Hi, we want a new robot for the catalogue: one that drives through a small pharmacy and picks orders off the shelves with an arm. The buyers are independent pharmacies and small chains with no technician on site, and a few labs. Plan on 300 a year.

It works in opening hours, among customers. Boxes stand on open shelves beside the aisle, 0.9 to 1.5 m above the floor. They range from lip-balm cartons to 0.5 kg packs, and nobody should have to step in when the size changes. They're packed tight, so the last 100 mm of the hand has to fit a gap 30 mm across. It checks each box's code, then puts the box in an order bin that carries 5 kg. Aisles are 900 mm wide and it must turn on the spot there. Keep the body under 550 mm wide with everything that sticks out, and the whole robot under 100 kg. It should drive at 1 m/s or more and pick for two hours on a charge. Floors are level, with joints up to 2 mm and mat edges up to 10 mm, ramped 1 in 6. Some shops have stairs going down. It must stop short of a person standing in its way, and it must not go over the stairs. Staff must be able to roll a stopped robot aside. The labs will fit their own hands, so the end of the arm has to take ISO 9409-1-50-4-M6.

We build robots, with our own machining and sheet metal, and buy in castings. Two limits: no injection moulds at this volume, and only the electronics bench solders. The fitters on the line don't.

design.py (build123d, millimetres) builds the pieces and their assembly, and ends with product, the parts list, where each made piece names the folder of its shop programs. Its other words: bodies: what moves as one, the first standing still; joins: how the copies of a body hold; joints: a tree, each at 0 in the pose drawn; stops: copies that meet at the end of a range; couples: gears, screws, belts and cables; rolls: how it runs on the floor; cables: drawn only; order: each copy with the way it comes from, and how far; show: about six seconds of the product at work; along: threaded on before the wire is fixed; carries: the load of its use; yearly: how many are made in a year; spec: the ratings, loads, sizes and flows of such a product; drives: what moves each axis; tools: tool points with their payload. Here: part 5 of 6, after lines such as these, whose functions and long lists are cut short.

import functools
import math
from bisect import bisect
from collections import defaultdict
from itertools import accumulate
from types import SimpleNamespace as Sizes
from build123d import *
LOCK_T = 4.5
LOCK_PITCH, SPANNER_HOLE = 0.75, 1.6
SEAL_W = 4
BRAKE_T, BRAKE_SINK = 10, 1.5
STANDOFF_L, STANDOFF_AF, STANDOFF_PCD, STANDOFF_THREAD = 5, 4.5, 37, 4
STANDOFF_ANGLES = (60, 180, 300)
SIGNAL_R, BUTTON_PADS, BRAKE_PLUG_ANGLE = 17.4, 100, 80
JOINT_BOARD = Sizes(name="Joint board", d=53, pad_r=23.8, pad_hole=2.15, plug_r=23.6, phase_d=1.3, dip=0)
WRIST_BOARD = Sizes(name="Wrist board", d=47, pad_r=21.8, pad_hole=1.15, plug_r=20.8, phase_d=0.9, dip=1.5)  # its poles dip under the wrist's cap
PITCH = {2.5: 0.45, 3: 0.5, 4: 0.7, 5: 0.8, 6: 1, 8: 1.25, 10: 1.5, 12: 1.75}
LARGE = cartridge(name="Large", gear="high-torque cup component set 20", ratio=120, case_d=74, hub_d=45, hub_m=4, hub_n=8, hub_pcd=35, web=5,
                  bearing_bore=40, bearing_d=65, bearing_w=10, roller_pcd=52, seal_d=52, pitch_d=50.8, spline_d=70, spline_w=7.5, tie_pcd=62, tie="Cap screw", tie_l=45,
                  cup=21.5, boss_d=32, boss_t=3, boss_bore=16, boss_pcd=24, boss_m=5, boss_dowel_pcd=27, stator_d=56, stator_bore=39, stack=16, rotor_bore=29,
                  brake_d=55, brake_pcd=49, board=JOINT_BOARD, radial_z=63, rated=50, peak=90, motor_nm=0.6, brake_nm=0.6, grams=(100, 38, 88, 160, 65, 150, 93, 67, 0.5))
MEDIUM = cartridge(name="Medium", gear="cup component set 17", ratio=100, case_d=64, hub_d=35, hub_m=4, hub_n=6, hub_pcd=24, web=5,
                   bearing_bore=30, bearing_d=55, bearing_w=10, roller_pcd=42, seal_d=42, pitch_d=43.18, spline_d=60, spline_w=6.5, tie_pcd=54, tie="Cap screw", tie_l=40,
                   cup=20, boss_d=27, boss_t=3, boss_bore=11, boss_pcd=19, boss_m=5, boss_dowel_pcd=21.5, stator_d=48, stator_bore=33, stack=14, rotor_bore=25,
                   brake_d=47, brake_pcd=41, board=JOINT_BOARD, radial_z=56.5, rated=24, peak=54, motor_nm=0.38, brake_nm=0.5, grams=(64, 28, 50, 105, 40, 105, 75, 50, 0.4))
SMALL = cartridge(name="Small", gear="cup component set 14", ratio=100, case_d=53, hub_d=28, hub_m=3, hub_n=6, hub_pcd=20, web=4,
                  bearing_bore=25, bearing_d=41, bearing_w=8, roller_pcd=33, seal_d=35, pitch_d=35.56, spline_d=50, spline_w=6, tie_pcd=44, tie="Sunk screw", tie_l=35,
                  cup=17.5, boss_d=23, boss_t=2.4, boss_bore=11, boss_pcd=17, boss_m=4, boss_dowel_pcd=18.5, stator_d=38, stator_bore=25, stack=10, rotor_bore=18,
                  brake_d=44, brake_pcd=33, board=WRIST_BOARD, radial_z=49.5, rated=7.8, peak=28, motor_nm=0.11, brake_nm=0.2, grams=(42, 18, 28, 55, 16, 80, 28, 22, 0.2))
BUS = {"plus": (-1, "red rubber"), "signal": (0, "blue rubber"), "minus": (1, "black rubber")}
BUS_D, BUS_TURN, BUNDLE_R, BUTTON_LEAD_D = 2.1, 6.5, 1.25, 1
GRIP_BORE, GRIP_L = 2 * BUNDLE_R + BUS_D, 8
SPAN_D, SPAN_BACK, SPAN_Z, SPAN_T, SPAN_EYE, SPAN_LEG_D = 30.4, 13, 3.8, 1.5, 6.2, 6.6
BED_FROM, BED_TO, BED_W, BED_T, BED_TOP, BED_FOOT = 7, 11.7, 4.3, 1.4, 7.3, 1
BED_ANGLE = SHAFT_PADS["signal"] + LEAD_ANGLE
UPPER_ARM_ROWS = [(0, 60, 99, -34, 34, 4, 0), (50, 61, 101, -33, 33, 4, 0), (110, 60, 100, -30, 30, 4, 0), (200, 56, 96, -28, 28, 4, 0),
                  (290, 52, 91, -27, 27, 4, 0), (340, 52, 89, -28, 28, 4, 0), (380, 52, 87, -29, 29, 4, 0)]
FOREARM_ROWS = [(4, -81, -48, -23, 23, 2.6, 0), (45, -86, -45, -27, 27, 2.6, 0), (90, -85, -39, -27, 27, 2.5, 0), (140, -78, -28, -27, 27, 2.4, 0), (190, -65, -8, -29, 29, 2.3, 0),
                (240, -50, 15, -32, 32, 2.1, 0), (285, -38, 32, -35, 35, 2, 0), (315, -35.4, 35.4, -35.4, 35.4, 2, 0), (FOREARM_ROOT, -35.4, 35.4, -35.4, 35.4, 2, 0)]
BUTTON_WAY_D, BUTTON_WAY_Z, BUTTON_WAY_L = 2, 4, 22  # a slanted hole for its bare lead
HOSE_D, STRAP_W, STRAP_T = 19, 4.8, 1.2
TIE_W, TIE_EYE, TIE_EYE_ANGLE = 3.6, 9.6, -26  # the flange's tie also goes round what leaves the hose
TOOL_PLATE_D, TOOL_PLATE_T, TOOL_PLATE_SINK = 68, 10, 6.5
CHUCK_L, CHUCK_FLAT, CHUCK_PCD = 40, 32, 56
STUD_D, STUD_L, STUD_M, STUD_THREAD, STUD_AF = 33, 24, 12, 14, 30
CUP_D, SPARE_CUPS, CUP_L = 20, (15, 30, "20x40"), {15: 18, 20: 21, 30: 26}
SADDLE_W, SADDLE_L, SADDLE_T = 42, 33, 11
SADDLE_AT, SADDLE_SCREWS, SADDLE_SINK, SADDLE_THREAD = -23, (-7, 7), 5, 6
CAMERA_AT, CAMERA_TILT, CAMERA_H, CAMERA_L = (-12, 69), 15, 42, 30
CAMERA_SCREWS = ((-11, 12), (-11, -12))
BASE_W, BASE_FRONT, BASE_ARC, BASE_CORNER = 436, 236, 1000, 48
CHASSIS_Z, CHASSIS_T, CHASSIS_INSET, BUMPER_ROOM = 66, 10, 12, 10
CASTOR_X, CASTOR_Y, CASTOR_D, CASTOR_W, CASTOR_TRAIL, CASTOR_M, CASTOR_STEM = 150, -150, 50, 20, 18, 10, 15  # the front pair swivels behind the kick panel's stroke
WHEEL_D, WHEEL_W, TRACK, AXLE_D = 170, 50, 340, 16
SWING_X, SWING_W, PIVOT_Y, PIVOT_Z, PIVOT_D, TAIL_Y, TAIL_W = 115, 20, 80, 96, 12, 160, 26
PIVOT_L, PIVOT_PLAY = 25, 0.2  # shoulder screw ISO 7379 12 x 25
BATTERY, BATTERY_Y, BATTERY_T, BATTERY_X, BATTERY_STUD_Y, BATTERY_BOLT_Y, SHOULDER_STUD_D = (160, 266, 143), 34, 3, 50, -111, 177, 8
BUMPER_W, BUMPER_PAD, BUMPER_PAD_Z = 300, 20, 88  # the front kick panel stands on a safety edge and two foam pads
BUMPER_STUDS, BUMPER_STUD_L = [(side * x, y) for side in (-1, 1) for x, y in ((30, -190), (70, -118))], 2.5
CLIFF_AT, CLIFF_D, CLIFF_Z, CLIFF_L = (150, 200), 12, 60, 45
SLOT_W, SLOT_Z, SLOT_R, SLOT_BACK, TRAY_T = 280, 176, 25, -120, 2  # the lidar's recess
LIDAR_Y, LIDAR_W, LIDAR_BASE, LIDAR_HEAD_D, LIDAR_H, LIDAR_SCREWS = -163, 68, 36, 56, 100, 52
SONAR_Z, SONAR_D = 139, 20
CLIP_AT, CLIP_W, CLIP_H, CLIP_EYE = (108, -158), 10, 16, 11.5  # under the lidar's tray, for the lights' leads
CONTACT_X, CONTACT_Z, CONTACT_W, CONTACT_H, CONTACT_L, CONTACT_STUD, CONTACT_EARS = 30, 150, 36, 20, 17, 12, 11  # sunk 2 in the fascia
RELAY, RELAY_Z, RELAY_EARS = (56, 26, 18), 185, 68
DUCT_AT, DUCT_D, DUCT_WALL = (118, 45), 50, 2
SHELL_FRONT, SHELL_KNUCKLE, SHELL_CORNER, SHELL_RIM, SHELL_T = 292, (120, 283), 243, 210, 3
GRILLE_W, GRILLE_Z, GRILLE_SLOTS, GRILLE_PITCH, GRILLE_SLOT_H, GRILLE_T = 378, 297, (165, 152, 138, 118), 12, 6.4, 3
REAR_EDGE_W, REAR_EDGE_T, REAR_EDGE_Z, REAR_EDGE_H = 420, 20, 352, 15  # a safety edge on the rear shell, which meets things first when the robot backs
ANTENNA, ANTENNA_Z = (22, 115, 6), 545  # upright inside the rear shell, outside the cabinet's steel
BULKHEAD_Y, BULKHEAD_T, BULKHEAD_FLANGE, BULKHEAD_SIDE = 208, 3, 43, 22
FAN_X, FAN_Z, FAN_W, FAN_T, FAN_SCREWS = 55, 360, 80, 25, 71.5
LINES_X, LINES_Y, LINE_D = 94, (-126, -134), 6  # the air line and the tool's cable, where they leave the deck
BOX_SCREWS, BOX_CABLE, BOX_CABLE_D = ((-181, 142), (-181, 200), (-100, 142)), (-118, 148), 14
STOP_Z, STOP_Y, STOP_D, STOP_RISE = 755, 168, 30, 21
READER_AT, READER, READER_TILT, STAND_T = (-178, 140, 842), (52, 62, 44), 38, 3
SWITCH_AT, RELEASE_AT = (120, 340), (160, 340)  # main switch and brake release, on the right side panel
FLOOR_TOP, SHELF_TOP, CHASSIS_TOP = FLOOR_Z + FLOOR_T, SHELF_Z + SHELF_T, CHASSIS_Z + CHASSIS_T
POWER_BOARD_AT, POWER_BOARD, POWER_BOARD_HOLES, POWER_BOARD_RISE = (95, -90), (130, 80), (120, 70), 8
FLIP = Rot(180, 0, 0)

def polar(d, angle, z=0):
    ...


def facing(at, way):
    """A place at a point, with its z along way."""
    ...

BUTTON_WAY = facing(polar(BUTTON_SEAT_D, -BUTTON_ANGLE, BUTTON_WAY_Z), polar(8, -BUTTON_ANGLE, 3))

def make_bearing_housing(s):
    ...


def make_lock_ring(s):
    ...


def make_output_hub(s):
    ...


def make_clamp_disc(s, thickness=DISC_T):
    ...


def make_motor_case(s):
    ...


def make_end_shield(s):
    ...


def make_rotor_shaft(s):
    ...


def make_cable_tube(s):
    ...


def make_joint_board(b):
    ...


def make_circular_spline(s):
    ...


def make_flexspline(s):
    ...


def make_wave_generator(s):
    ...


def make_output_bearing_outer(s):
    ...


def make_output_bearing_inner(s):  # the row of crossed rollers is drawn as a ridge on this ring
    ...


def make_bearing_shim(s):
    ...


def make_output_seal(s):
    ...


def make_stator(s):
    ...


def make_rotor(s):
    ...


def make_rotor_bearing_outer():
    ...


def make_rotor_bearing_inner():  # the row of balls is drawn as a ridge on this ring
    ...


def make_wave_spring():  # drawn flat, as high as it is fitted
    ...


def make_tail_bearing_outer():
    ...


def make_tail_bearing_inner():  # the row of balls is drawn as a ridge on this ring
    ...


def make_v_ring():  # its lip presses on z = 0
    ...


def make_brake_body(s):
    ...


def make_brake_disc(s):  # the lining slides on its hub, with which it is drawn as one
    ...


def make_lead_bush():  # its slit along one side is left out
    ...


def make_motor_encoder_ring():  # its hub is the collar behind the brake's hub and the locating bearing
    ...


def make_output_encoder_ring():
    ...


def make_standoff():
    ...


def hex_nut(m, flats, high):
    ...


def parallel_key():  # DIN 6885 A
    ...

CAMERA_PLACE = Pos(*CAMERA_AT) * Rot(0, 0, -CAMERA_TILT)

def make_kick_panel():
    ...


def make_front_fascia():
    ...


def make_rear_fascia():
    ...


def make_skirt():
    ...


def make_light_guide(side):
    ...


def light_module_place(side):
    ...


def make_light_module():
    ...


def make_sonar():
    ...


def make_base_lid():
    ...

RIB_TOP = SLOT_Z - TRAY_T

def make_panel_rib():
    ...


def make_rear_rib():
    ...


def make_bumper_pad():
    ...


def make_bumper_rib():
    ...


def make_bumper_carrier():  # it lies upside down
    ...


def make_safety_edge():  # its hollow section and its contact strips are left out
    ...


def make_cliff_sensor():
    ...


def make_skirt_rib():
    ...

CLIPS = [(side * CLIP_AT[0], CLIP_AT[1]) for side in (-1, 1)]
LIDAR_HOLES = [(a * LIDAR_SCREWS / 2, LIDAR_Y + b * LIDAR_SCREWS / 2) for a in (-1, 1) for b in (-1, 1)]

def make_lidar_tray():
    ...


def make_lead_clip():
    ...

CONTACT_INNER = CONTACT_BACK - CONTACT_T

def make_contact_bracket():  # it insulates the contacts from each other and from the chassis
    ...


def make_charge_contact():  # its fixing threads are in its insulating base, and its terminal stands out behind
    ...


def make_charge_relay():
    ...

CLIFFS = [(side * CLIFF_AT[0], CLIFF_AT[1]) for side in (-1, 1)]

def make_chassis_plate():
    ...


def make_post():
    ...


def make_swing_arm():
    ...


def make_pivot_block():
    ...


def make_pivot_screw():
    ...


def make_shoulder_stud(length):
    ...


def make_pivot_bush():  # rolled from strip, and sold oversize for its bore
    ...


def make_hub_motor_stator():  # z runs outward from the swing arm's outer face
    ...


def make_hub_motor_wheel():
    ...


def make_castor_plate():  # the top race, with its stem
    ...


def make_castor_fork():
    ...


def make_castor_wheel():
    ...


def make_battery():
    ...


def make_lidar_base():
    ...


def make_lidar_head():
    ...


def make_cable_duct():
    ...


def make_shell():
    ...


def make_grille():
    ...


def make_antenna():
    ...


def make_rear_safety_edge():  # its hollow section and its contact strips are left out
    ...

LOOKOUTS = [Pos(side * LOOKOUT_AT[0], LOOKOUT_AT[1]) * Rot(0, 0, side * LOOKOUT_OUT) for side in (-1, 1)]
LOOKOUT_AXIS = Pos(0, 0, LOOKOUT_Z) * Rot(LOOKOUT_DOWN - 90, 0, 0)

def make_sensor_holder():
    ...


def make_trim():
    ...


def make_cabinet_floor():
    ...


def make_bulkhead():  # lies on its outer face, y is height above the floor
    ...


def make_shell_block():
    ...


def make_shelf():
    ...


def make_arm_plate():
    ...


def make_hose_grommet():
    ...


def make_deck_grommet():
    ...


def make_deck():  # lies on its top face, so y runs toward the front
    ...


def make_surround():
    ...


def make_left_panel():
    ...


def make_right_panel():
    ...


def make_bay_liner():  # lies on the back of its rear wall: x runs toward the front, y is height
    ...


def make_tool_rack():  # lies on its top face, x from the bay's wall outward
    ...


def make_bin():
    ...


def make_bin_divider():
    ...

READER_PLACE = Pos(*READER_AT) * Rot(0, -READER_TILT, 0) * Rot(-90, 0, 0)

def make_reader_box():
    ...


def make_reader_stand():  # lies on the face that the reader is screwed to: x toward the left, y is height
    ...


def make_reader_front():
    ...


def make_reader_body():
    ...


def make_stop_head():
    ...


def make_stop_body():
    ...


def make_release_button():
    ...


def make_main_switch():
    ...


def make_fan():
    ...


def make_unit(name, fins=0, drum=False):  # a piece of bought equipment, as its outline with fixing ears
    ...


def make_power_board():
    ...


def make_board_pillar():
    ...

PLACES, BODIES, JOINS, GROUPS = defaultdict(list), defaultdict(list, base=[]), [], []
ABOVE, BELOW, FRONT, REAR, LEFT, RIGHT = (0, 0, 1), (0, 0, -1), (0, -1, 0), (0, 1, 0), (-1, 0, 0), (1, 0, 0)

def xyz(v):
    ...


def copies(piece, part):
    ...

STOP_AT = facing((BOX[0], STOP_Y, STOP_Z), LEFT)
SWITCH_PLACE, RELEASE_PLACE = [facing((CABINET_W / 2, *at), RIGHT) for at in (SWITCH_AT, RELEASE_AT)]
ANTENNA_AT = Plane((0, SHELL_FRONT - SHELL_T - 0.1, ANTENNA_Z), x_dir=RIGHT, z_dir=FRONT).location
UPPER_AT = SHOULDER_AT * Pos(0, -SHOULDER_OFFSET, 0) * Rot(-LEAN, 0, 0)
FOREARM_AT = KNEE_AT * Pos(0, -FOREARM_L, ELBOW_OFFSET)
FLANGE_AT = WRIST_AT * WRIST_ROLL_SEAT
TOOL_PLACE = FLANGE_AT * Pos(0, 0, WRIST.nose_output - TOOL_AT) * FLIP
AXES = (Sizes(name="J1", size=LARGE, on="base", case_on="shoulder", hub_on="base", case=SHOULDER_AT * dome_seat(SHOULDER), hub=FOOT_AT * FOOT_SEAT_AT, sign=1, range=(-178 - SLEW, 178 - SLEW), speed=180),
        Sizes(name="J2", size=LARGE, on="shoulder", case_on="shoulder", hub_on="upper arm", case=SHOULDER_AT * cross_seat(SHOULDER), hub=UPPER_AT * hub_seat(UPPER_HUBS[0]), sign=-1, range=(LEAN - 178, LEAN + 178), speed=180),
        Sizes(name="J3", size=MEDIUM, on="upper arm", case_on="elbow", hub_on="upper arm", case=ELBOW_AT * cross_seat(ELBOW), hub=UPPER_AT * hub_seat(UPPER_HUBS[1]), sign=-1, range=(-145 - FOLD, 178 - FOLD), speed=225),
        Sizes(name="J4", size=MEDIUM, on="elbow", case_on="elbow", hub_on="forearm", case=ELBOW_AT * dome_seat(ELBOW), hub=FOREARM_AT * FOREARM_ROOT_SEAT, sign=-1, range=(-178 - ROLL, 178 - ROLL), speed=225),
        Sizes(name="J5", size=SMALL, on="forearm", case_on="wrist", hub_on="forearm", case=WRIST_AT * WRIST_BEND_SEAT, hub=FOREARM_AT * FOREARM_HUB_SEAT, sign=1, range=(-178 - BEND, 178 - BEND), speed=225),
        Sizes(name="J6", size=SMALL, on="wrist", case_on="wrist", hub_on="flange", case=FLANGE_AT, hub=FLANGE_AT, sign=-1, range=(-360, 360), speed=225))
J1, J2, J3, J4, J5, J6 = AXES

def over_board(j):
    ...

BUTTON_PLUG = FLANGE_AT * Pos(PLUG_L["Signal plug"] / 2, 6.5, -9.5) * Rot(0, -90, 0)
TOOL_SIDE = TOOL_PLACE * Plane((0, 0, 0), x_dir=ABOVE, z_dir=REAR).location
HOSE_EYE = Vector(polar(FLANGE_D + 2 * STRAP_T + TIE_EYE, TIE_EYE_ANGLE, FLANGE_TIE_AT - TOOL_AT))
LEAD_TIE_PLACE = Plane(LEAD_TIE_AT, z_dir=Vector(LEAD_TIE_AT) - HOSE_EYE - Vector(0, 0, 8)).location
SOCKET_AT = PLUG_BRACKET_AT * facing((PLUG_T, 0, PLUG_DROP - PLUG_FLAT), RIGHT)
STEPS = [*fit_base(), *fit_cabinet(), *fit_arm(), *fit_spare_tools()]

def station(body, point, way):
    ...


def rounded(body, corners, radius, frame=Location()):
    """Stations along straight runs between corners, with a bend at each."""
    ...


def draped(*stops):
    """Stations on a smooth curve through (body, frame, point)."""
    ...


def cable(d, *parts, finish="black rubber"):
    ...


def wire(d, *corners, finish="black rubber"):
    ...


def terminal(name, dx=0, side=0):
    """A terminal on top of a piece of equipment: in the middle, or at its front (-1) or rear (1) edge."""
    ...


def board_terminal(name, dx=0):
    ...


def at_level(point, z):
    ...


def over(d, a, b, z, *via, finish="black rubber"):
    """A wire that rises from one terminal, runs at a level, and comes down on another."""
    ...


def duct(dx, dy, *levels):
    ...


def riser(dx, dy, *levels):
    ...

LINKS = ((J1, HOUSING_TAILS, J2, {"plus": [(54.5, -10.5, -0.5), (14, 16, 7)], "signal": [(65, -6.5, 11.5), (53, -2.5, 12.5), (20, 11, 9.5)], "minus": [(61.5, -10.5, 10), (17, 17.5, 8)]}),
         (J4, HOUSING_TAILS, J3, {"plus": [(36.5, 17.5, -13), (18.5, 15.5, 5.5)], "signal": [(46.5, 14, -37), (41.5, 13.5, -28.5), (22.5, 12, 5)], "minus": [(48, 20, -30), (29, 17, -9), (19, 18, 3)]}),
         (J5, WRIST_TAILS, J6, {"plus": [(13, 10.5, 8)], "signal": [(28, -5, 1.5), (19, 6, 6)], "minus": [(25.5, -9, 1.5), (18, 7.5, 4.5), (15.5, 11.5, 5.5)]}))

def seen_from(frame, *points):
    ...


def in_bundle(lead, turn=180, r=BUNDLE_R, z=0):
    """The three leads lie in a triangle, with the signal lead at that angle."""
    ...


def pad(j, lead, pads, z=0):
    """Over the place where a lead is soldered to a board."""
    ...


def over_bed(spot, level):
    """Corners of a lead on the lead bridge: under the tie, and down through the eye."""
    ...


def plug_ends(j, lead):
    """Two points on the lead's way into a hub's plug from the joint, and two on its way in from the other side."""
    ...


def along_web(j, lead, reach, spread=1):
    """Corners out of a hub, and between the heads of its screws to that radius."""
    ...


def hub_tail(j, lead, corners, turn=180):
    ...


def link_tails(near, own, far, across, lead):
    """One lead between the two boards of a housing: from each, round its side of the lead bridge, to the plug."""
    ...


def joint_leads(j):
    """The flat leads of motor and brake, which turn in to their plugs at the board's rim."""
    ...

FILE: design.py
def bus_cables(lead):
    """One lead of the bus, from the cabinet to the last joint."""
    side, finish = BUS[lead]
    (foot, cabinet), (shoulder, beam), (wrist, fore) = [plug_ends(j, lead) for j in (J1, J2, J5)]
    source = terminal("Arm controller", 60, -1) if lead == "signal" else board_terminal("Arm", -3.6 * side)
    feed = rounded("base", [source, at_level(source, 405 + 3 * side), *riser(-18, 3 * side, 405 + 3 * side, 600), at_level(tuple(cabinet[1]), 600), cabinet[1]], 12)
    loose = lambda frame, at, x, z, turn: (frame * Plane(at, x_dir=x, z_dir=z).location * Pos(in_bundle(lead, turn, BUS_D))).position
    in_upper = [loose(UPPER_AT, ((y0 + y1) / 2, 0, at), LEFT, ABOVE, 180 - 90 * k) for k, (at, y0, y1, *_) in enumerate(UPPER_ARM_ROWS[4:1:-1])]
    in_fore = [loose(FOREARM_AT, (0, at, (z0 + z1) / 2), BELOW, REAR, 180) for at, z0, z1, *_ in FOREARM_ROWS[7:1:-1]]
    return [cable(BUS_D, feed, finish=finish), hub_tail(J1, lead, [*seen_from(J1.hub, *[in_bundle(lead, 90, z=z) for z in (1, -70)]), *foot], 90),
            hub_tail(J2, lead, [*along_web(J2, lead, 23.6, 2.2), *shoulder]),
            hub_tail(J3, lead, [*along_web(J3, lead, 19), loose(J3.hub, (29.5, 0, -1), (-1, 0, 2), (-2, 0, -1), 180), *in_upper, *beam]),
            hub_tail(J4, lead, [*seen_from(J4.hub, in_bundle(lead, z=1)), *in_fore, *fore]), hub_tail(J5, lead, [*along_web(J5, lead, 16), *wrist]),
            *[tail for link in LINKS for tail in link_tails(*link, lead)]]


def button_cables():
    """From the last board through its shaft to a plug in the flange's well, and on to the button."""
    d, level, pads = BUTTON_LEAD_D, BED_TOP + BUTTON_LEAD_D / 2, {"button": BUTTON_PADS}
    (x, y, z), turn, mouth = (FLANGE_AT.inverse() * BUTTON_PLUG).position, 3.1 * d, (BUTTON_WAY * Pos(0, 0, -BUTTON_WAY_L)).position
    top = [pad(J6, "button", pads), pad(J6, "button", pads, level), polar(STANDOFF_PCD, 30, level), polar(SPAN_D, BED_ANGLE, level), *over_bed(Vector(), level)]
    return [cable(d, rounded("wrist", top, turn, over_board(J6)), rounded("flange", [(0, 0, GRIP_L + 1), (0, 0, z), (x + turn, 0, z), (x + turn, y, z), (x, y, z)], turn, FLANGE_AT)),
            cable(d, rounded("flange", [(-x, y, z), (-x - 5.5, y, z), (-4, -4, z + 2), mouth, BUTTON_WAY.position], turn, FLANGE_AT))]


def arm_cables():
    return [*[line for lead in BUS for line in bus_cables(lead)], *button_cables(), *[lead for j in AXES for lead in joint_leads(j)]]


HOSE_PATH = {"base": [(99, -135, 778), (108, -138, 822)],
             "shoulder": [(102, -129, 883)],
             "upper arm": [(79, -99, 933), (68, -76, 965), (61, -40, 1014), (50, -16, 1056), (53, 17, 1087), (81, 37, 1136), (91, 12, 1193)],
             "elbow": [(61, -40, 1219), (1, -67, 1206), (-52, -55, 1211), (-84, -39, 1246), (-89, -41, 1297)],
             "forearm": [(-66, -74, 1342), (-27, -111, 1357), (8, -156, 1341), (31, -197, 1298), (38, -242, 1253), (12, -298, 1230), (-16, -368, 1197),
                         (-10, -393, 1150), (13, -387, 1113), (55, -349, 1094), (88, -305, 1129), (94, -292, 1171), (97, -271, 1223), (104, -215, 1250),
                         (109, -157, 1221), (101, -146, 1157), (72, -184, 1114)],
             "wrist": [(42, -241, 1120), (44, -285, 1143), (69, -310, 1175), (102, -314, 1228), (114, -336, 1284)],
             "flange": [(117, -353, 1306)]}


def hose_cables():
    """The spiral hose that carries the air line and the leads of camera and changer up the outside of the arm, and their ends at the tool."""
    # What runs inside the hose is drawn only where it comes out
    # The flange's tie grips the hose's cores, so its end turns with the tool; the 980 of hose that hang free from the forearm's strap are the slack for J4 to J6
    end = (TOOL_PLACE.inverse() * Pos(HOSE_PATH["flange"][-1])).position
    on_camera = lambda x, y: (TOOL_PLACE.inverse() * TOOL_SIDE * CAMERA_PLACE * Pos(x, y)).position
    to_tool = lambda d, *corners: cable(d, rounded("flange", [end, *corners], 3.5 * d, TOOL_PLACE))
    in_eye = lambda turn: [HOSE_EYE + Vector(polar(5.2, TIE_EYE_ANGLE + turn, z)) for z in (-10, 8)]
    in_tie = lambda y: (LEAD_TIE_PLACE * Pos(0, 0, 14)).position + Vector(-0.4 * y, y)
    socket, plug = [(TOOL_PLACE.inverse() * SOCKET_AT * Pos(0, 0, z)).position for z in (-7, 42)]
    return [cable(HOSE_D, draped(*[(body, Location(), p) for body, points in HOSE_PATH.items() for p in points]), finish="#dfe3e8 plastic"),
            to_tool(3.5, *in_eye(0), in_tie(-1.4), on_camera(-9, CAMERA_H / 2 + 25) + Vector(0, -4, -22), on_camera(-9, CAMERA_H / 2 + 25), on_camera(-9, CAMERA_H / 2)),
            to_tool(3, *in_eye(120), in_tie(1.6), on_camera(-CAMERA_L / 2 - 20, 15), on_camera(-CAMERA_L / 2, 15)),
            to_tool(4, *in_eye(-120), (36, -34, -64), polar(TOOL_PLATE_D + 36, -50, -28), polar(TOOL_PLATE_D, -50, -28)),
            to_tool(3, polar(71, 20, -108), polar(71, 65, -106), polar(71, 110, -106), polar(74, 150, -107), (socket.X, 0, -108), socket),
            cable(3, rounded("flange", [plug, plug + Vector(0, 0, 11), (-TOOL_PLATE_D / 2, 0, plug.Z + 11)], 10, TOOL_PLACE))]

def cabinet_cables():
    switch, release, battery_y = SWITCH_PLACE * Pos(0, 0, -38), (RELEASE_PLACE * Pos(0, 0, -30)).position, BATTERY_Y + BATTERY[1] / 2
    back = lambda dz: [(switch.position.X - 45, SWITCH_AT[0], SWITCH_AT[1] + dz), (switch.position.X, SWITCH_AT[0], SWITCH_AT[1] + dz)]
    driver, stop = lambda dx, side=1: terminal("Wheel driver", dx, side), (STOP_AT * Pos(0, 0, -36)).position
    reader = READER_PLACE * Pos(10, READER[1] / 2 + 11, 26)
    fused, minus = board_terminal("Battery", 3.6), board_terminal("Battery", -3.6)
    edge, top_slot = (BUMPER_W / 2 - 20, CHASSIS_INSET + BUMPER_ROOM - BASE_FRONT), GRILLE_Z + (len(GRILLE_SLOTS) - 1) * GRILLE_PITCH
    up = lambda y: [(LINES_X, y, 660), (LINES_X, y, 755), (LINES_X + 5, y - 5, 782)]
    return [
        wire(7, (62, battery_y, 212), (62, battery_y + 23, 212), (DUCT_AT[0] - 8, battery_y + 23, 212), *duct(-8, 10, 212, SWITCH_AT[1] - 5), *back(-5), finish="red rubber"),
        wire(7, (62, battery_y, 200), (62, battery_y + 23, 200), (DUCT_AT[0] + 1, battery_y + 23, 200), *duct(1, 0, 200, 325), at_level(minus, 325), minus),
        wire(7, *back(5)[::-1], at_level(fused, SWITCH_AT[1] + 5), fused, finish="red rubber"),
        over(6, board_terminal("Contactor", 3.6), terminal("Contactor", -8), 385, finish="red rubber"), over(6, terminal("Contactor", 8), terminal("Contactor 2", -8), 368, finish="red rubber"),
        over(6, terminal("Contactor 2", 8), board_terminal("Contactor", -3.6), 395, finish="red rubber"),
        *[over(3, a, b, z, finish="red rubber") for a, b, z in ((terminal("Contactor 2", -6, -1), terminal("Precharge relay", -6, 1), 357), (terminal("Precharge relay", -6, -1), terminal("Precharge resistor", 18), 356),
                                                               (terminal("Precharge resistor", -18), terminal("Contactor 2", 6, -1), 362))],
        over(3, terminal("Safety relay", 19, -1), terminal("Precharge relay", 9), 433), over(5, terminal("Safety relay", 30, -1), driver(28, 0.5), 426, *duct(-4, -18, 426, 143), (DUCT_AT[0] - 4, driver(0, 0.5)[1], 143)),
        over(4, terminal("Safety relay", 8, -1), (0, LIDAR_Y + 2.5, SLOT_Z), 402, *duct(-17, 0, 402, 158), (DUCT_AT[0] - 17, -100, 158)),
        wire(3, (0, SHELL_FRONT + 8, REAR_EDGE_Z), *[(x, y, top_slot) for x, y in ((0, SHELL_FRONT + 8), (0, 235), (140, 235))], (140, 235, 500), (155, 170, 500), (155, 170, 426),
             at_level(terminal("Safety relay", 38, 1), 426), terminal("Safety relay", 38, 1)),
        over(6, board_terminal("Wheel driver"), driver(25), 370, *duct(10, -10, 370, 150), (DUCT_AT[0] + 10, driver(0)[1], 150)),
        wire(4, board_terminal("Brake release"), at_level(board_terminal("Brake release"), 352), (165, -58, 352), (165, release.Y, release.Z + 4), release + Vector(0, 0, 4)),
        wire(3, terminal("Reserve battery", 50), at_level(terminal("Reserve battery", 50), 530), (176, release.Y + 4, 530), (176, release.Y + 4, release.Z), release + Vector(0, 4, 0)),
        wire(3, release, (160, release.Y, release.Z), (160, release.Y, 410), at_level(terminal("Arm controller", 60, 1), 410), terminal("Arm controller", 60, 1)),
        wire(3, release - Vector(0, 0, 4), (DUCT_AT[0], release.Y, release.Z - 4), *duct(0, 17, release.Z - 4, 135), (DUCT_AT[0], -110, 135), at_level(driver(32), 135), driver(32)),
        over(5, board_terminal("Converter 24 V"), terminal("Converter 24 V", 35, -1), 350), over(5, board_terminal("Converter 12 V"), terminal("Converter 12 V", 35, -1), 395),
        over(4, board_terminal("Brake resistor"), terminal("Brake resistor"), 376),
        over(4, terminal("Converter 24 V", 0, -1), terminal("Arm controller", -25, 1), 352), over(4, terminal("Converter 24 V", 35, 1), terminal("Safety relay", -35), 378),
        over(3, terminal("Safety relay", -22), terminal("Contactor", 0, 1), 378), over(3, terminal("Safety relay", -10), terminal("Contactor 2", 0, 1), 374),
        wire(3, (*edge, CHASSIS_TOP - 0.5), (*edge, 152), *duct(17, 0, 152, 390), at_level(terminal("Safety relay", 19), 390), terminal("Safety relay", 19)),
        *[over(3, (x, y, CLIFF_Z + CLIFF_L), terminal("Safety relay", dx, 1), 232, *duct(*way, 232, z)) for (x, y), dx, way, z in zip(CLIFFS, (19, 30), ((-15, 10), (18, 8)), (406, 416))],
        *[wire(3, *seen_from(at * LOOKOUT_AXIS, (0, 0, CLIFF_L), (0, 0, CLIFF_L + 8)), *[(side * (FAN_X - 20), y, FAN_Z) for y in (-BULKHEAD_Y - 12, 20 - BULKHEAD_Y)], (dx + 15, -165, 430),
               at_level(terminal("Safety relay", dx, -1), 430), terminal("Safety relay", dx, -1)) for side, at, dx in zip((-1, 1), LOOKOUTS, (-38, -30))],
        wire(4, stop, (BOX_CABLE[0] + 3, STOP_Y, STOP_Z), (BOX_CABLE[0] + 3, BOX_CABLE[1], STOP_Z - 22), (BOX_CABLE[0] + 3, BOX_CABLE[1], 560), (172, 148, 560), (172, 148, 400),
             at_level(terminal("Safety relay", 30), 400), terminal("Safety relay", 30)),
        wire(4, reader.position, (reader * Pos(0, 16, 0)).position, (-136, 158, 772), (BOX_CABLE[0] - 3, BOX_CABLE[1], 745), (BOX_CABLE[0] - 3, BOX_CABLE[1], 535),
             at_level(terminal("Computer", -70, 1), 535), terminal("Computer", -70, 1)),
        wire(3, (ANTENNA_AT * Pos(0, 0, ANTENNA[2])).position, at_level(terminal("Computer", 0, 1), ANTENNA_Z), terminal("Computer", 0, 1)),
        over(5, terminal("Converter 12 V", 10, -1), terminal("Computer", 80, -1), 412, *riser(16, 8, 412, 540)),
        over(5, terminal("Arm controller", 35, -1), terminal("Computer", 60, -1), 420, *riser(0, 18, 420, 552)),
        *[over(3, terminal("Arm controller", dx, -1), terminal(name, end), 392, *riser(dx / 2, -16, 392, z))
          for name, dx, end, z in (("Vacuum pump", 15, 12, 528), ("Vacuum valve", 0, 0, 564), ("Vacuum sensor", -15, 0, 572))],
        wire(4, terminal("Computer", 80, 1), at_level(terminal("Computer", 80, 1), 525), (185, 70, 525), (185, 70, 330), *duct(10, 10, 330, 175), (DUCT_AT[0] + 10, -106, 175), (5, -106, 140),
             at_level(driver(5), 140), driver(5)),
        wire(4, terminal("Computer", 60, 1), at_level(terminal("Computer", 60, 1), 535), (175, 20, 535), (175, 20, 345), *duct(-8, -10, 345, 158), (DUCT_AT[0] - 8, -115, 158),
             (0, LIDAR_Y - 2.5, 158), (0, LIDAR_Y - 2.5, SLOT_Z)),
        wire(2.5, (0, 19.5 - BASE_FRONT, SONAR_Z), at_level(driver(0, -1), SONAR_Z), driver(0, -1)),
        *[wire(3, (x, BULKHEAD_Y, FAN_Z), (x, 175, FAN_Z), (x, 175, 404), at_level(terminal("Converter 24 V", x / 5, 1), 404), terminal("Converter 24 V", x / 5, 1)) for x in (-FAN_X, FAN_X)],
        *[wire(4, *ends, finish=colour) for side, colour in ((-1, "red rubber"), (1, "black rubber"))
          for ends in (((side * CONTACT_X, CONTACT_INNER - 5, CONTACT_Z + 2.5), (side * 22, CONTACT_INNER - 8, RELAY_Z - RELAY[1] / 2)),
                       ((side * 10, CONTACT_INNER - RELAY[2], RELAY_Z), (side * 10, battery_y, RELAY_Z)))],
        *[cable(5, [station(f"{name} swing arm", (side * (SWING_X - 6), 0, WHEEL_D / 2), (-side, 0, 0))],
                rounded("base", [(side * 104, 0, WHEEL_D / 2), (side * 88, 0, WHEEL_D / 2), (side * 88, 0, 128), (side * 88, driver(0)[1], 128), at_level(driver(side * 38), 128), driver(side * 38)], 16)[1:])
          for name, side in (("left", -1), ("right", 1))],
        *[wire(1.5, (light_module_place(side) * Pos(dx, 0, 4)).position, *[(x + dx / 2, y + dy, RIB_TOP - CLIP_EYE) for dy in (-15, 15)],
                at_level(driver(side * 15 + dx), 160 + dx), driver(side * 15 + dx), finish=colour)
          for side, (x, y) in zip((-1, 1), CLIPS) for dx, colour in ((-2, "red rubber"), (2, "black rubber"))],
        over(6, terminal("Vacuum pump", -8), terminal("Vacuum valve", -15), 534, finish="blue plastic"), over(6, terminal("Vacuum valve", 15), terminal("Vacuum sensor", -9), 508, finish="blue plastic"),
        over(6, terminal("Vacuum sensor", 9), terminal("Vacuum filter", -8), 528, finish="blue plastic"),
        over(3, terminal("Arm controller", 10, 1), terminal("Safety relay", 8), 386),
        wire(LINE_D, terminal("Vacuum filter", 8), at_level(terminal("Vacuum filter", 8), 580), *up(LINES_Y[0])),
        wire(LINE_D, terminal("Computer", 40, -1), at_level(terminal("Computer", 40, -1), 585), *up(LINES_Y[1]))]


# Rails
#   48 V, 40 A: battery (15 cells, 54.8 V when full; its protection board and fuse) - main switch - power board, fuse F1, and back by the black lead.
#   Charging: the contacts are dead until the charge relay sees the dock's voltage and code on them; it then joins them, through its 20 A fuse, to the battery's charge port.
#   48 V drives, through two contactors in series. The precharge relay lays its resistor across the second for the 0.3 s before that closes, and is open at all other times:
#     Wheel driver (F3, 20 A) - two hub motors, 15 A peak each, phases, encoder and brake in one cable through the axle; lights and sonar hang on its 12 V ports.
#     Arm bus (F4, 25 A) - 1.5 mm2 through J1 to J4 - fuse link under the forearm's cap (5 A) - 0.5 mm2 to J5, 0.35 mm2 on to J6. At rated torque and full speed the arm takes 20 A, the wrist 2 A of them.
#   Each board: a three-phase bridge on its motor's lead (rated and peak: 4.5 and 8 A at J1 and J2, 2.9 and 5.6 A at J3 and J4, 0.8 and 2.9 A at J5 and J6),
#     a switched output on its brake's lead, and a nonius read head on each face, for the motor's ring and the output's; that of J6 also reads the flange's button.
#   Braking current goes to the battery, and above 57.8 V through the power board's chopper to the brake resistor.
#   48 V release (F5, 2 A), ahead of the contactors: while the button on the right side is held, it feeds the wheel brakes and, through the signal lead, the boards' logic and brake outputs
#     but not their bridges. The wheels then roll, and with the flange's button the arm's brakes open, its windings shorted so that it sinks slowly and can be pushed aside.
#     The reserve battery hangs on the same button: it charges from F5, and takes over when the main switch is off or the battery is flat. A diode behind F5 keeps its current off the power board.
#   24 V, 10 A (converter): arm controller, fans, and the safety relay with its three coils, the lidar and the four cliff sensors;
#     the controller's outputs switch vacuum pump and valve, its inputs read vacuum sensor and safety relay.
#   12 V, 12 A (converter): computer, which feeds and reads barcode reader and camera, reads the lidar's scans, and talks to both controllers;
#     its switched output opens the tool changer, through the hose and the flange's socket. Orders reach it by Wi-Fi, through the antenna's coaxial lead.
#   Stops: the button's two contacts, the lidar's two outputs, both safety edges and the cliff sensors go to the safety relay. Its two-channel line to the wheel driver brakes the wheels at once
#     and closes their brakes, whatever the computer does; the arm controller has its own line. Both contactors drop 0.8 s later, and with them all eight brakes.
#     It resets only when both contactors and the precharge relay show open on their mirror contacts. Pump and changer keep their hold.
#     Backward the limit is 0.1 m/s, and it stops in 8, within the rear edge's stroke and before a castor reaches what the rear cliff sensors see. The kick panel is for what lies under the scan.
# Air: cup - nose - probe - tool body - stud - changer - line in the hose - filter - sensor - valve - pump; the valve vents the line to let go.
CABLES = [*arm_cables(), *hose_cables(), *cabinet_cables()]

# ================================================================ what each piece is
def made(name, material, finish, folder=None, **more):
    return {name: {"folder": folder or name.lower().replace(" ", "_"), "material": material, "finish": finish, **more}}


def bought(name, what, material, finish, grams, **more):
    return {name: {"bought": what, "material": material, "finish": finish, "grams": grams, **more}}


def thread(male, d, place, depth, pitch=None):
    """A thread that runs down from a place."""
    return {"male": male, "d": d, "pitch": pitch or PITCH[d], "from": xyz(place.position), "to": xyz((place * Pos(0, 0, -depth)).position)}


CAST, BAR, SHEET, STEEL, ALLOY = "aluminium A356", "aluminium 6061-T6", "aluminium 5052-H32", "mild steel S235", "alloy steel 42CrMo4"
WHITE, CAP_GREY, BLACK, SATIN_BLACK = "#ecedea paint", "#8e8c93 paint", "black paint", "#1b1b1e paint"
STANDARDS = {"Cap screw": "ISO4762", "Button screw": "ISO7380", "Cover screw": "ISO4762", "Barrel screw": "ISO10642", "Sunk screw": "ISO10642", "Clinch nut": "CLINCH",
             "Tapping screw": "TAPPING", "Thin nut": "ISO4035", "Washer": "ISO7089", "Dowel": "ISO2338", "Barrel pin": "ISO2338", "Insert": "INSERT"}
PAINTED_HEADS = {"Barrel screw": WHITE, "Barrel pin": WHITE, "Cover screw": CAP_GREY}


def cartridge_pieces(s):
    n, (spline, cup, generator, stator, rotor, brake, outer, inner, shim) = s.name, s.grams
    reducer = f"strain wave reducer, {s.gear} with a large-bore wave generator, {s.ratio} to 1, {s.rated} N m"
    motor = f"frameless torque motor {s.stator_d} x {s.stack}, 48 V, {s.motor_nm} N m"
    bearing = f"crossed roller bearing {s.bearing_bore} x {s.bearing_d} x {s.bearing_w}, split outer ring"
    holding = f"spring-applied hollow brake {s.brake_d} x {BRAKE_T}, 48 V 5 W, {s.brake_nm} N m"
    return (made(f"{n} bearing housing", BAR, "aluminium", threads=[thread(False, s.lock_d, Pos(0, 0, s.bearing_z), LOCK_T, LOCK_PITCH)])
            | made(f"{n} lock ring", BAR, "aluminium", threads=[thread(True, s.lock_d, Pos(0, 0, s.bearing_z), LOCK_T, LOCK_PITCH)])
            | made(f"{n} output hub", ALLOY, "bright steel") | made(f"{n} clamp disc", ALLOY, "ground steel") | made(f"{n} motor case", BAR, "aluminium")
            | made(f"{n} end shield", BAR, "aluminium") | made(f"{n} rotor shaft", ALLOY, "bright steel") | made(f"{n} cable tube", BAR, "aluminium")
            | bought(f"{n} circular spline", reducer, "cast iron", "grey steel", spline) | bought(f"{n} flexspline", reducer, "alloy steel", "bright steel", cup)
            | bought(f"{n} wave generator", reducer, "bearing steel", "bright steel", generator)
            | bought(f"{n} stator", motor, "electrical steel", "copper", stator) | bought(f"{n} rotor", motor, "steel", "nickel", rotor)
            | bought(f"{n} output bearing outer ring", bearing, "bearing steel", "ground steel", outer) | bought(f"{n} output bearing inner ring", bearing, "bearing steel", "ground steel", inner)
            | bought(f"{n} bearing shim", f"precision shim ring {s.bearing_bore} x {s.hub_d}, picked from 0.15 to 0.35 in steps of 0.01", "spring steel", "bright steel", shim)
            | bought(f"{n} output seal", f"shaft seal {s.hub_d} x {s.seal_d} x {SEAL_W}, NBR", "rubber NBR", "black rubber", 3)
            | bought(f"{n} brake", holding, "steel", "blackened steel", round(0.92 * brake), threads=[thread(False, 2.5, Pos(polar(STANDOFF_PCD, a, s.ring_z)), 6) for a in STANDOFF_ANGLES])
            | bought(f"{n} brake disc", holding, "steel", "bright steel", round(0.08 * brake)))


CASTOR, HUB_MOTOR = "swivel castor with stem M10 x 15, wheel 50 x 20, 60 kg", "hub servo motor 6.5 inch, 48 V 250 W, 5 N m, with encoder, 5 N m brake, keyed axle and tyre"
CHANGER, LIDAR, CODE_READER = "self-locking tool changer 68, 10 kg, 12 V 8 W solenoid release, with sealed air passage", "2D safety lidar, 24 V 4 W, 270 degrees, two OSSD outputs, switched fields to 3 m, scans to 25 m", "fixed barcode reader, 12 V 5 W"
STOP_BUTTON, TOOL_CONNECTOR, ROTOR_BEARING = "emergency stop button 16 mm, twist release, 2 NC", "M8 connector pair, 6 poles, keyed, 30 V 2 A", "thin section ball bearing 6702-2RS, 15 x 21 x 4"
TAIL_BEARING = "miniature ball bearing MR128-ZZ, 8 x 12 x 3.5"
EQUIPMENT = {
    "Wheel driver": ("two-axis servo driver, 48 V 2 x 15 A, CAN, with two-channel safe stop (SS1, STO, SBC), safe speed limits, brake outputs, release input and 12 V ports", 450), "Arm controller": ("six-axis motion controller, 24 V 12 W, CAN FD", 700),
    "Converter 24 V": ("isolated DC converter 48 to 24 V, 240 W", 420), "Converter 12 V": ("isolated DC converter 48 to 12 V, 150 W", 380),
    "Contactor": ("DC contactor 50 A, 24 V coil, with mirror contact", 210), "Precharge resistor": ("wirewound resistor 22 ohm 50 W, aluminium case", 40),
    "Precharge relay": ("force-guided relay module, 24 V coil, 1 NO 60 V 3 A and 1 NC", 50),
    "Safety relay": ("configurable two-channel safety relay, 24 V, 16 inputs, two of them for safety edges, with instant and delayed outputs and contactor monitoring", 250),
    "Brake resistor": ("brake resistor 10 ohm 100 W, aluminium case, with thermal switch", 130),
    "Reserve battery": ("reserve battery of 13 lithium-ion cells in series, 48 V 0.8 Ah, with charger, protection board and 2 A fuse", 400),
    "Computer": ("fanless GPU computer, 12 V 60 W, with switched outputs and Wi-Fi on an RP-SMA socket", 2600), "Vacuum pump": ("brushless diaphragm vacuum pump, 24 V 20 W, -80 kPa, 15 l/min", 650),
    "Vacuum valve": ("solenoid valve block, 3/2, 24 V 2 W", 110), "Vacuum sensor": ("vacuum sensor, 24 V, 0 to -100 kPa", 60), "Vacuum filter": ("vacuum filter, 30 micron", 70)}

PIECES = (
    made("Chassis plate", STEEL, BLACK) | made("Post", BAR, "aluminium") | made("Pivot block", BAR, "aluminium") | made("Swing arm", BAR, "aluminium")
    | made("Front fascia", "ABS", "#15151a plastic") | made("Rear fascia", "ABS", "#15151a plastic") | made("Kick panel", "ABS", "#15151a plastic") | made("Base lid", "ABS", "#15151a plastic")
    | made("Skirt", "ABS", "#9ea5a6 plastic") | made("Skirt rib", "ABS", "black plastic") | made("Panel rib", "ABS", "black plastic") | made("Rear rib", "ABS", "black plastic")
    | made("Lidar tray", STEEL, BLACK) | made("Contact bracket", "PA12", "black plastic") | made("Sensor holder", "PA12", "black plastic")
    | made("Bumper carrier", STEEL, "zinc steel") | made("Bumper rib", "ABS", "black plastic")
    | made("Left light guide", "resin", "#5a48f0 plastic") | made("Right light guide", "resin", "#5a48f0 plastic") | made("Cable duct", "PVC", "black plastic")
    | made("Cabinet floor", STEEL, BLACK) | made("Bulkhead", STEEL, BLACK) | made("Shelf", STEEL, "zinc steel") | made("Arm plate", BAR, SATIN_BLACK) | made("Arm pad", BAR, "aluminium")
    | made("Shell", "ABS", "#ecedea plastic") | made("Shell block", "ABS", "white plastic") | made("Grille", "ABS", "#15151a plastic") | made("Trim", BAR, "polished aluminium")
    | made("Deck", STEEL, WHITE) | made("Left panel", STEEL, WHITE) | made("Right panel", STEEL, WHITE) | made("Surround", SHEET, "#c4c8cb paint")
    | made("Bay liner", STEEL, WHITE) | made("Tool rack", STEEL, BLACK) | made("Bin", SHEET, WHITE) | made("Bin divider", SHEET, WHITE) | made("Hose bracket", SHEET, "aluminium")
    | made("Reader box", "PA12", "black plastic") | made("Reader stand", STEEL, BLACK) | made("Power board", "FR4", "green plastic")
    | made("Joint board", "FR4", "green plastic") | made("Wrist board", "FR4", "green plastic")
    | made("Foot", BAR, WHITE) | made("Shoulder", CAST, WHITE) | made("Upper arm", CAST, WHITE) | made("Elbow", CAST, WHITE) | made("Forearm", CAST, WHITE) | made("Wrist", CAST, WHITE)
    | made("Forearm adapter", BAR, "aluminium") | made("Tool flange", BAR, "aluminium") | made("Wrist band", "PA12", "black plastic") | made("Lead bridge", "PA12", "white plastic")
    | {name: entry for cap in ("Shoulder dome cap", "Shoulder slant cap", "Elbow dome cap", "Elbow slant cap", "Forearm cap", "Wrist cap", "Large hub cover", "Medium hub cover")
       for name, entry in made(cap, "PA12", CAP_GREY).items()}
    | cartridge_pieces(LARGE) | cartridge_pieces(MEDIUM) | cartridge_pieces(SMALL)
    | made("Plug bracket", SHEET, "aluminium") | made("Tool plate", BAR, SATIN_BLACK) | made("Camera saddle", BAR, SATIN_BLACK) | made("Camera cheek", BAR, SATIN_BLACK)
    | made("Tool body", BAR, SATIN_BLACK) | made("Probe", BAR, SATIN_BLACK) | made("Probe stay", "stainless steel 304", "bright steel") | made("Probe nose", BAR, SATIN_BLACK)
    | bought("Castor plate", CASTOR, "steel", "zinc steel", 40, threads=[thread(True, CASTOR_M, Pos(0, 0, CASTOR_STEM), CASTOR_STEM)])
    | bought("Castor fork", CASTOR, "steel", "zinc steel", 93) | bought("Castor wheel", CASTOR, "rubber", "black rubber", 33)
    | bought("Hub motor stator", HUB_MOTOR, "steel", "bright steel", 1900, threads=[thread(True, 12, Pos(0, 0, 0.5 - SWING_W), 11.5)]) | bought("Drive wheel", HUB_MOTOR, "aluminium", "black rubber", 1700)
    | bought("Pivot bush", "flanged composite bush 12 x 14 x 9, flange 20", "mild steel strip with sintered bronze and PTFE lining", "tin-plated steel", 3.96)
    | bought("Pivot screw", "shoulder screw 12 x 25, M10, ISO 7379, 12.9", "steel", "blackened steel", 48, threads=[thread(True, 10, Pos(0, 0, -PIVOT_L), 16)])
    | bought("Axle key", "parallel key DIN6885 A 5 x 5 x 16, steel C45", "steel", "bright steel", 2.93)
    | bought("Battery stud", "pan head shoulder screw 8 x 3, M6, DIN 923", "steel", "zinc steel", 6, threads=[thread(True, 6, Pos(), 9)])
    | bought("Bumper stud", "pan head shoulder screw 8 x 2.5, M6, DIN 923", "steel", "zinc steel", 6, threads=[thread(True, 6, Pos(), 9)])
    | bought("Rear safety edge", "pressure-sensitive safety edge 15 x 20, 440 long, self-adhesive, 24 V, with end resistor", "rubber EPDM", "black rubber", 110, flexible=True)
    | bought("Safety edge", "pressure-sensitive safety edge 9 x 16, 300 long, self-adhesive, 24 V, with end resistor", "rubber EPDM", "black rubber", 45, flexible=True)
    | bought("Bumper pad", "self-adhesive foam pad 10 x 10 x 20", "foam", "black rubber", 0.2, flexible=True)
    | bought("Cliff sensor", "time-of-flight distance switch M12 x 45, 24 V, 20 to 1000 mm, on while it sees the floor", "brass", "nickel", 20, threads=[thread(True, CLIFF_D, Pos(0, 0, CLIFF_L - 7), CLIFF_L - 7, 1)])
    | bought("Sensor nut", "panel nut M12 x 1", "brass", "nickel", 4, threads=[thread(False, CLIFF_D, Pos(0, 0, 4), 4, 1)])
    | bought("Charge relay", "charging relay module with dock detection, 60 V 20 A, with fuse", "PA6", "black plastic", 45)
    | bought("Lead clip", "screw-on cable holder with M3 thread", "PA6", "black plastic", 1.4, threads=[thread(False, 3, Pos(), 7)])
    | bought("Battery", "battery pack of 15 lithium iron phosphate cells in series, 48 V 20 Ah, 40 A, with protection board, fuse and thermistor", "steel", "dark grey paint", 11000)
    | bought("Lidar base", LIDAR, "aluminium", "#6f7378 paint", 170, threads=[thread(False, 3, Pos(x, y - LIDAR_Y) * FLIP, 7) for x, y in LIDAR_HOLES]) | bought("Lidar head", LIDAR, "PC", "black plastic", 90)
    | bought("Light module", "LED light bar, violet, 12 V 1 W", "PC", "white plastic", 2) | bought("Sonar", "ultrasonic sensor 20 mm, 12 V", "ABS", "#2a2a30 plastic", 12)
    | bought("Charge contact", "charging contact on an insulating base, with stud terminal, 60 V 20 A", "brass", "brass", 100, threads=[thread(False, 4, Pos(x, 0) * FLIP, 9) for x in (-CONTACT_EARS, CONTACT_EARS)])
    | {name: entry for unit, (what, grams) in EQUIPMENT.items() for name, entry in bought(unit, what, "aluminium", "dark grey paint", grams).items()}
    | bought("Antenna", "self-adhesive Wi-Fi antenna 115 x 22 x 6, 2.4 and 5 GHz, 50 ohm, with coaxial lead and RP-SMA plug", "ABS", "black plastic", 20)
    | bought("Fan", "fan 80 x 25, 24 V 2 W", "PBT-GF30", "black plastic", 85)
    | bought("Board pillar", "hexagon standoff M3 x 8, male and female", "brass", "brass", 2, threads=[thread(True, 3, Pos(), 5), thread(False, 3, Pos(0, 0, POWER_BOARD_RISE), 6)])
    | bought("Standoff", "hexagon standoff M2.5 x 5, male and female", "brass", "brass", 0.8, threads=[thread(True, 2.5, Pos(), 4.5), thread(False, 2.5, Pos(0, 0, STANDOFF_L), STANDOFF_THREAD)])
    | bought("Main switch", "battery isolator switch 22 mm, 60 V 50 A", "PA6", "black plastic", 70, threads=[thread(True, 22, Pos(), 12, 1.5)])
    | bought("Switch nut", "panel nut M22 x 1.5", "brass", "nickel", 6, threads=[thread(False, 22, Pos(0, 0, 4), 4, 1.5)])
    | bought("Stop body", STOP_BUTTON, "PA6", "black plastic", 18, threads=[thread(True, 16, Pos(), 14, 1)]) | bought("Stop head", STOP_BUTTON, "PC", "#d0281e plastic", 6)
    | bought("Release button", "hold-to-run push button 16 mm, flush, 60 V 3 A, 1 NO", "PA6", "#e0b020 plastic", 12, threads=[thread(True, 16, Pos(), 14, 1)])
    | bought("Stop nut", "panel nut M16 x 1", "brass", "nickel", 3, threads=[thread(False, 16, Pos(0, 0, 3), 3, 1)])
    | bought("Reader body", CODE_READER, "aluminium", "black paint", 160, threads=[thread(False, 3, Pos(0, dy, READER[2]), 7) for dy in (-14, 14)]) | bought("Reader front", CODE_READER, "PC", "#1d4a9a plastic", 40)
    | bought("Rotor bearing outer ring", ROTOR_BEARING, "bearing steel", "ground steel", 2) | bought("Rotor bearing inner ring", ROTOR_BEARING, "bearing steel", "ground steel", 2)
    | bought("Wave spring", "wave washer for bearing preload 18.6 x 20.7, 1.2 free, 20 N at 0.5", "spring steel", "blackened steel", 0.2)
    | bought("Tail bearing outer ring", TAIL_BEARING, "bearing steel", "ground steel", 0.5) | bought("Tail bearing inner ring", TAIL_BEARING, "bearing steel", "ground steel", 0.5)
    | bought("V-ring", "V-ring face seal V-7A, FKM", "rubber FKM", "black rubber", 0.2)
    | bought("Motor encoder ring", "nonius magnet ring 29, axial, 32 and 31 pole pairs, on a steel hub, bore 12", "steel", "dark grey plastic", 11)
    | bought("Output encoder ring", "nonius magnet ring 29, axial, 32 and 31 pole pairs, on a steel disc, bore 8", "steel", "dark grey plastic", 8)
    | bought("Lead bush", "slit rubber sleeve 4 x 5.8 x 2.5", "rubber", "black rubber", 0.1) | bought("Hose grommet", "collar grommet 20 x 26 x 12", "rubber", "black rubber", 4)
    | bought("Deck grommet", "collar grommet 11 x 14 x 2", "rubber", "black rubber", 0.5) | bought("Bus sleeve", "rubber sleeve 8 x 12.3 x 4", "rubber", "black rubber", 0.3)
    | bought("Bus grip", "strain relief sleeve 4.3 x 7.3 x 8", "silicone", "black rubber", 0.25) | bought("Button grip", "strain relief sleeve 0.7 x 7.3 x 8", "silicone", "black rubber", 0.4)
    | bought("Bus tie", "cable tie 2.5 x 100", "PA6", "black plastic", 0.1, flexible=True) | bought("Button tie", "cable tie 2.5 x 60", "PA6", "black plastic", 0.1, flexible=True)
    | bought("Bridge spacer", "spacer sleeve 2.7 x 4 x 3", "brass", "brass", 0.2)
    | bought("Pole plug", "insulated bullet connector pair 2.5 mm, 60 V 30 A, the two poles of opposite gender", "PA6", "black plastic", 0.7)
    | bought("Signal plug", "wire-to-wire connector pair, 3 poles, pitch 1.25, keyed, 125 V 2 A", "PA6", "white plastic", 0.3)
    | bought("Fuse link", "in-line fuse 5 A 125 V DC, slow, between two insulated bullet connector pairs", "PA6", "red plastic", 1.5)
    | bought("Housing plug", "wire-to-wire connector pair, 2 poles 60 V 30 A and 3 signal poles, keyed, with latch", "PA6", "#e0b020 plastic", 3.5)
    | bought("Wrist plug", "wire-to-wire connector pair, 5 poles, pitch 2, keyed, with latch, 125 V 6 A", "PA6", "white plastic", 1.2)
    | bought("Flange button", "flat push button 13 mm, green, 1 NO", "PC", "#35e0a8 plastic", 1)
    | bought("Tool socket", TOOL_CONNECTOR, "brass", "nickel", 9, threads=[thread(True, 8, Pos(), 7, 1)]) | bought("Tool plug", TOOL_CONNECTOR, "TPU", "black plastic", 6)
    | bought("Changer chuck", CHANGER, "aluminium", SATIN_BLACK, 330, threads=[thread(False, 4, facing((CHUCK_FLAT, 0, SADDLE_AT + dz), RIGHT), 8) for dz in SADDLE_SCREWS])
    | bought("Changer stud", CHANGER, "steel", "#c9b98a paint", 130, threads=[thread(True, STUD_M, Pos(0, 0, 12), 12)])
    | {name: entry for d in CUP_L for name, entry in bought("Suction cup" if d == CUP_D else f"Suction cup {d}", f"bellows vacuum cup {d} mm, M5, NBR", "rubber NBR", "black rubber", d / 4,
                                                            threads=[thread(True, 5, Pos(), 4.5)]).items()}
    | bought("Suction cup 20x40", "oblong bellows vacuum cup 20 x 40 mm, M5, NBR", "rubber NBR", "black rubber", 6, threads=[thread(True, 5, Pos(), 4.5)])
    | bought("Buffer", "rubber buffer 11 x 21, M4 stud", "rubber", "black rubber", 4, threads=[thread(True, 4, Pos(), 6)])
    | bought("Camera", "depth camera 42 x 42 x 30, USB 3, 5 V 2 W", "aluminium", BLACK, 75,
             threads=[thread(False, 3, facing((x, y, side * SADDLE_W / 2), (0, 0, side)), 6) for x, y in CAMERA_SCREWS for side in (-1, 1)])
    | bought("Hose tie", "cable tie 3.6 x 100", "PA6", "black plastic", 0.5, flexible=True) | bought("Lead tie", "cable tie 3.6 x 100, white", "PA6", "white plastic", 0.2, flexible=True)
    | bought("Upper arm strap", "cable tie 4.8 x 300 with hose loop", "PA6", "white plastic", 2, flexible=True)
    | bought("Forearm strap", "cable tie 4.8 x 300 with hose loop", "PA6", "white plastic", 2, flexible=True) | bought("Flange tie", "cable tie 3.6 x 250 with lead loop", "PA6", "black plastic", 1, flexible=True)
    | {name: {"bought": f"{STANDARDS[kind]} {size}", **({"finish": PAINTED_HEADS[kind]} if kind in PAINTED_HEADS else {})}
       for name in PLACES for kind, _, size in [name.rpartition(" ")] if kind in STANDARDS})


if __name__ == "__main__":
    assembly = Compound(children=[
        *copies("Chassis plate", make_chassis_plate()),  # Chassis plate
        *copies("Base lid", make_base_lid()),  # Base lid
        *copies("Castor wheel", make_castor_wheel()),  # Castor wheel
        *copies("Castor plate", make_castor_plate()),  # Castor plate
        *copies("Castor fork", make_castor_fork()),  # Castor fork
        *copies("Post", make_post()),  # Post
        *copies("Pivot block", make_pivot_block()),  # Pivot block
        *copies("Swing arm", make_swing_arm()),  # Swing arm
        *copies("Pivot bush", make_pivot_bush()),  # Pivot bush
        *copies("Hub motor stator", make_hub_motor_stator()),  # Hub motor stator
        *copies("Drive wheel", make_hub_motor_wheel()),  # Drive wheel
        *copies("Pivot screw", make_pivot_screw()),  # Pivot screw
        *copies("Axle key", parallel_key()),  # Axle key
        *copies("Battery stud", make_shoulder_stud(BATTERY_T)),  # Battery stud
        *copies("Cliff sensor", make_cliff_sensor()),  # Cliff sensor
        *copies("Sensor nut", hex_nut(CLIFF_D, 17, 4)),  # Sensor nut
        *copies("Battery", make_battery()),  # Battery
        *copies("Wheel driver", make_unit("Wheel driver", fins=6)),  # Wheel driver
        *copies("Panel rib", make_panel_rib()),  # Panel rib
        *copies("Rear rib", make_rear_rib()),  # Rear rib
        *copies("Bumper pad", make_bumper_pad()),  # Bumper pad
        *copies("Safety edge", make_safety_edge()),  # Safety edge
        *copies("Front fascia", make_front_fascia()),  # Front fascia
        *copies("Left light guide", make_light_guide(-1)),  # Left light guide
        *copies("Right light guide", make_light_guide(1)),  # Right light guide
        *copies("Light module", make_light_module()),  # Light module
        *copies("Lidar base", make_lidar_base()),  # Lidar base
        *copies("Lidar head", make_lidar_head()),  # Lidar head
        *copies("Lidar tray", make_lidar_tray()),  # Lidar tray
        *copies("Lead clip", make_lead_clip()),  # Lead clip
        *copies("Sonar", make_sonar()),  # Sonar
        *copies("Kick panel", make_kick_panel()),  # Kick panel
        *copies("Bumper rib", make_bumper_rib()),  # Bumper rib
        *copies("Bumper carrier", make_bumper_carrier()),  # Bumper carrier
        *copies("Bumper stud", make_shoulder_stud(BUMPER_STUD_L)),  # Bumper stud
        *copies("Charge contact", make_charge_contact()),  # Charge contact
        *copies("Contact bracket", make_contact_bracket()),  # Contact bracket
        *copies("Charge relay", make_charge_relay()),  # Charge relay
        *copies("Rear fascia", make_rear_fascia()),  # Rear fascia
        *copies("Skirt", make_skirt()),  # Skirt
        *copies("Skirt rib", make_skirt_rib()),  # Skirt rib
        *copies("Cable duct", make_cable_duct()),  # Cable duct
        *copies("Cabinet floor", make_cabinet_floor()),  # Cabinet floor
        *copies("Trim", make_trim()),  # Trim
        *copies("Arm controller", make_unit("Arm controller", fins=10)),  # Arm controller

        *copies("Converter 24 V", make_unit("Converter 24 V", fins=8)),  # Converter 24 V
        *copies("Converter 12 V", make_unit("Converter 12 V", fins=8)),  # Converter 12 V
        *copies("Contactor", make_unit("Contactor", drum=True)),  # Contactor
        *copies("Precharge resistor", make_unit("Precharge resistor")),  # Precharge resistor
        *copies("Precharge relay", make_unit("Precharge relay")),  # Precharge relay
        *copies("Safety relay", make_unit("Safety relay")),  # Safety relay
        *copies("Brake resistor", make_unit("Brake resistor")),  # Brake resistor
        *copies("Board pillar", make_board_pillar()),  # Board pillar
        *copies("Power board", make_power_board()),  # Power board
        *copies("Shelf", make_shelf()),  # Shelf
        *copies("Computer", make_unit("Computer", fins=16)),  # Computer
        *copies("Reserve battery", make_unit("Reserve battery")),  # Reserve battery
        *copies("Vacuum pump", make_unit("Vacuum pump", drum=True)),  # Vacuum pump
        *copies("Vacuum valve", make_unit("Vacuum valve")),  # Vacuum valve
        *copies("Vacuum sensor", make_unit("Vacuum sensor")),  # Vacuum sensor
        *copies("Vacuum filter", make_unit("Vacuum filter", drum=True)),  # Vacuum filter
        *copies("Arm plate", make_arm_plate()),  # Arm plate
        *copies("Tool rack", make_tool_rack()),  # Tool rack
        *copies("Bay liner", make_bay_liner()),  # Bay liner
        *copies("Right panel", make_right_panel()),  # Right panel
        *copies("Main switch", make_main_switch()),  # Main switch
        *copies("Switch nut", hex_nut(22, 27, 4)),  # Switch nut
        *copies("Release button", make_release_button()),  # Release button
        *copies("Bulkhead", make_bulkhead()),  # Bulkhead
        *copies("Fan", make_fan()),  # Fan
        *copies("Hose grommet", make_hose_grommet()),  # Hose grommet
        *copies("Shell", make_shell()),  # Shell
        *copies("Shell block", make_shell_block()),  # Shell block
        *copies("Grille", make_grille()),  # Grille
        *copies("Antenna", make_antenna()),  # Antenna
        *copies("Rear safety edge", make_rear_safety_edge()),  # Rear safety edge
        *copies("Sensor holder", make_sensor_holder()),  # Sensor holder
        *copies("Stop head", make_stop_head()),  # Stop head
        *copies("Stop body", make_stop_body()),  # Stop body
        *copies("Reader box", make_reader_box()),  # Reader box
        *copies("Stop nut", hex_nut(16, 19, 3)),  # Stop nut
        *copies("Reader stand", make_reader_stand()),  # Reader stand
        *copies("Reader body", make_reader_body()),  # Reader body
        *copies("Reader front", make_reader_front()),  # Reader front
        *copies("Deck", make_deck()),  # Deck
        *copies("Deck grommet", make_deck_grommet()),  # Deck grommet
        *copies("Surround", make_surround()),  # Surround
        *copies("Bin", make_bin()),  # Bin
        *copies("Bin divider", make_bin_divider()),  # Bin divider
        *copies("Left panel", make_left_panel()),  # Left panel
        *copies("Large output hub", make_output_hub(LARGE)),  # Large output hub
        *copies("Large lock ring", make_lock_ring(LARGE)),  # Large lock ring
        *copies("Large flexspline", make_flexspline(LARGE)),  # Large flexspline
        *copies("Large bearing housing", make_bearing_housing(LARGE)),  # Large bearing housing
        *copies("Large output bearing outer ring", make_output_bearing_outer(LARGE)),  # Large output bearing outer ring
        *copies("Large output bearing inner ring", make_output_bearing_inner(LARGE)),  # Large output bearing inner ring
        *copies("Large output seal", make_output_seal(LARGE)),  # Large output seal
        *copies("Large bearing shim", make_bearing_shim(LARGE)),  # Large bearing shim
        *copies("Large clamp disc", make_clamp_disc(LARGE)),  # Large clamp disc
        *copies("Large circular spline", make_circular_spline(LARGE)),  # Large circular spline
        *copies("Large motor case", make_motor_case(LARGE)),  # Large motor case
        *copies("Large end shield", make_end_shield(LARGE)),  # Large end shield
        *copies("Large rotor shaft", make_rotor_shaft(LARGE)),  # Large rotor shaft
        *copies("Large stator", make_stator(LARGE)),  # Large stator
        *copies("Large rotor", make_rotor(LARGE)),  # Large rotor
        *copies("Large wave generator", make_wave_generator(LARGE)),  # Large wave generator
        *copies("Rotor bearing outer ring", make_rotor_bearing_outer()),  # Rotor bearing outer ring
        *copies("Rotor bearing inner ring", make_rotor_bearing_inner()),  # Rotor bearing inner ring
        *copies("Wave spring", make_wave_spring()),  # Wave spring
        *copies("Tail bearing outer ring", make_tail_bearing_outer()),  # Tail bearing outer ring
        *copies("Tail bearing inner ring", make_tail_bearing_inner()),  # Tail bearing inner ring
        *copies("V-ring", make_v_ring()),  # V-ring
        *copies("Lead bush", make_lead_bush()),  # Lead bush
        *copies("Large brake", make_brake_body(LARGE)),  # Large brake
        *copies("Large brake disc", make_brake_disc(LARGE)),  # Large brake disc
        *copies("Large cable tube", make_cable_tube(LARGE)),  # Large cable tube
        *copies("Motor encoder ring", make_motor_encoder_ring()),  # Motor encoder ring
        *copies("Output encoder ring", make_output_encoder_ring()),  # Output encoder ring
        *copies("Standoff", make_standoff()),  # Standoff
        *copies("Joint board", make_joint_board(JOINT_BOARD)),  # Joint board
        *copies("Wrist board", make_joint_board(WRIST_BOARD)),  # Wrist board
        *copies("Medium output hub", make_output_hub(MEDIUM)),  # Medium output hub
        *copies("Medium lock ring", make_lock_ring(MEDIUM)),  # Medium lock ring
        *copies("Medium flexspline", make_flexspline(MEDIUM)),  # Medium flexspline
        *copies("Medium bearing housing", make_bearing_housing(MEDIUM)),  # Medium bearing housing
        *copies("Medium output bearing outer ring", make_output_bearing_outer(MEDIUM)),  # Medium output bearing outer ring
        *copies("Medium output bearing inner ring", make_output_bearing_inner(MEDIUM)),  # Medium output bearing inner ring
        *copies("Medium output seal", make_output_seal(MEDIUM)),  # Medium output seal
        *copies("Medium bearing shim", make_bearing_shim(MEDIUM)),  # Medium bearing shim
        *copies("Medium clamp disc", make_clamp_disc(MEDIUM)),  # Medium clamp disc
        *copies("Medium circular spline", make_circular_spline(MEDIUM)),  # Medium circular spline
        *copies("Medium motor case", make_motor_case(MEDIUM)),  # Medium motor case
        *copies("Medium end shield", make_end_shield(MEDIUM)),  # Medium end shield
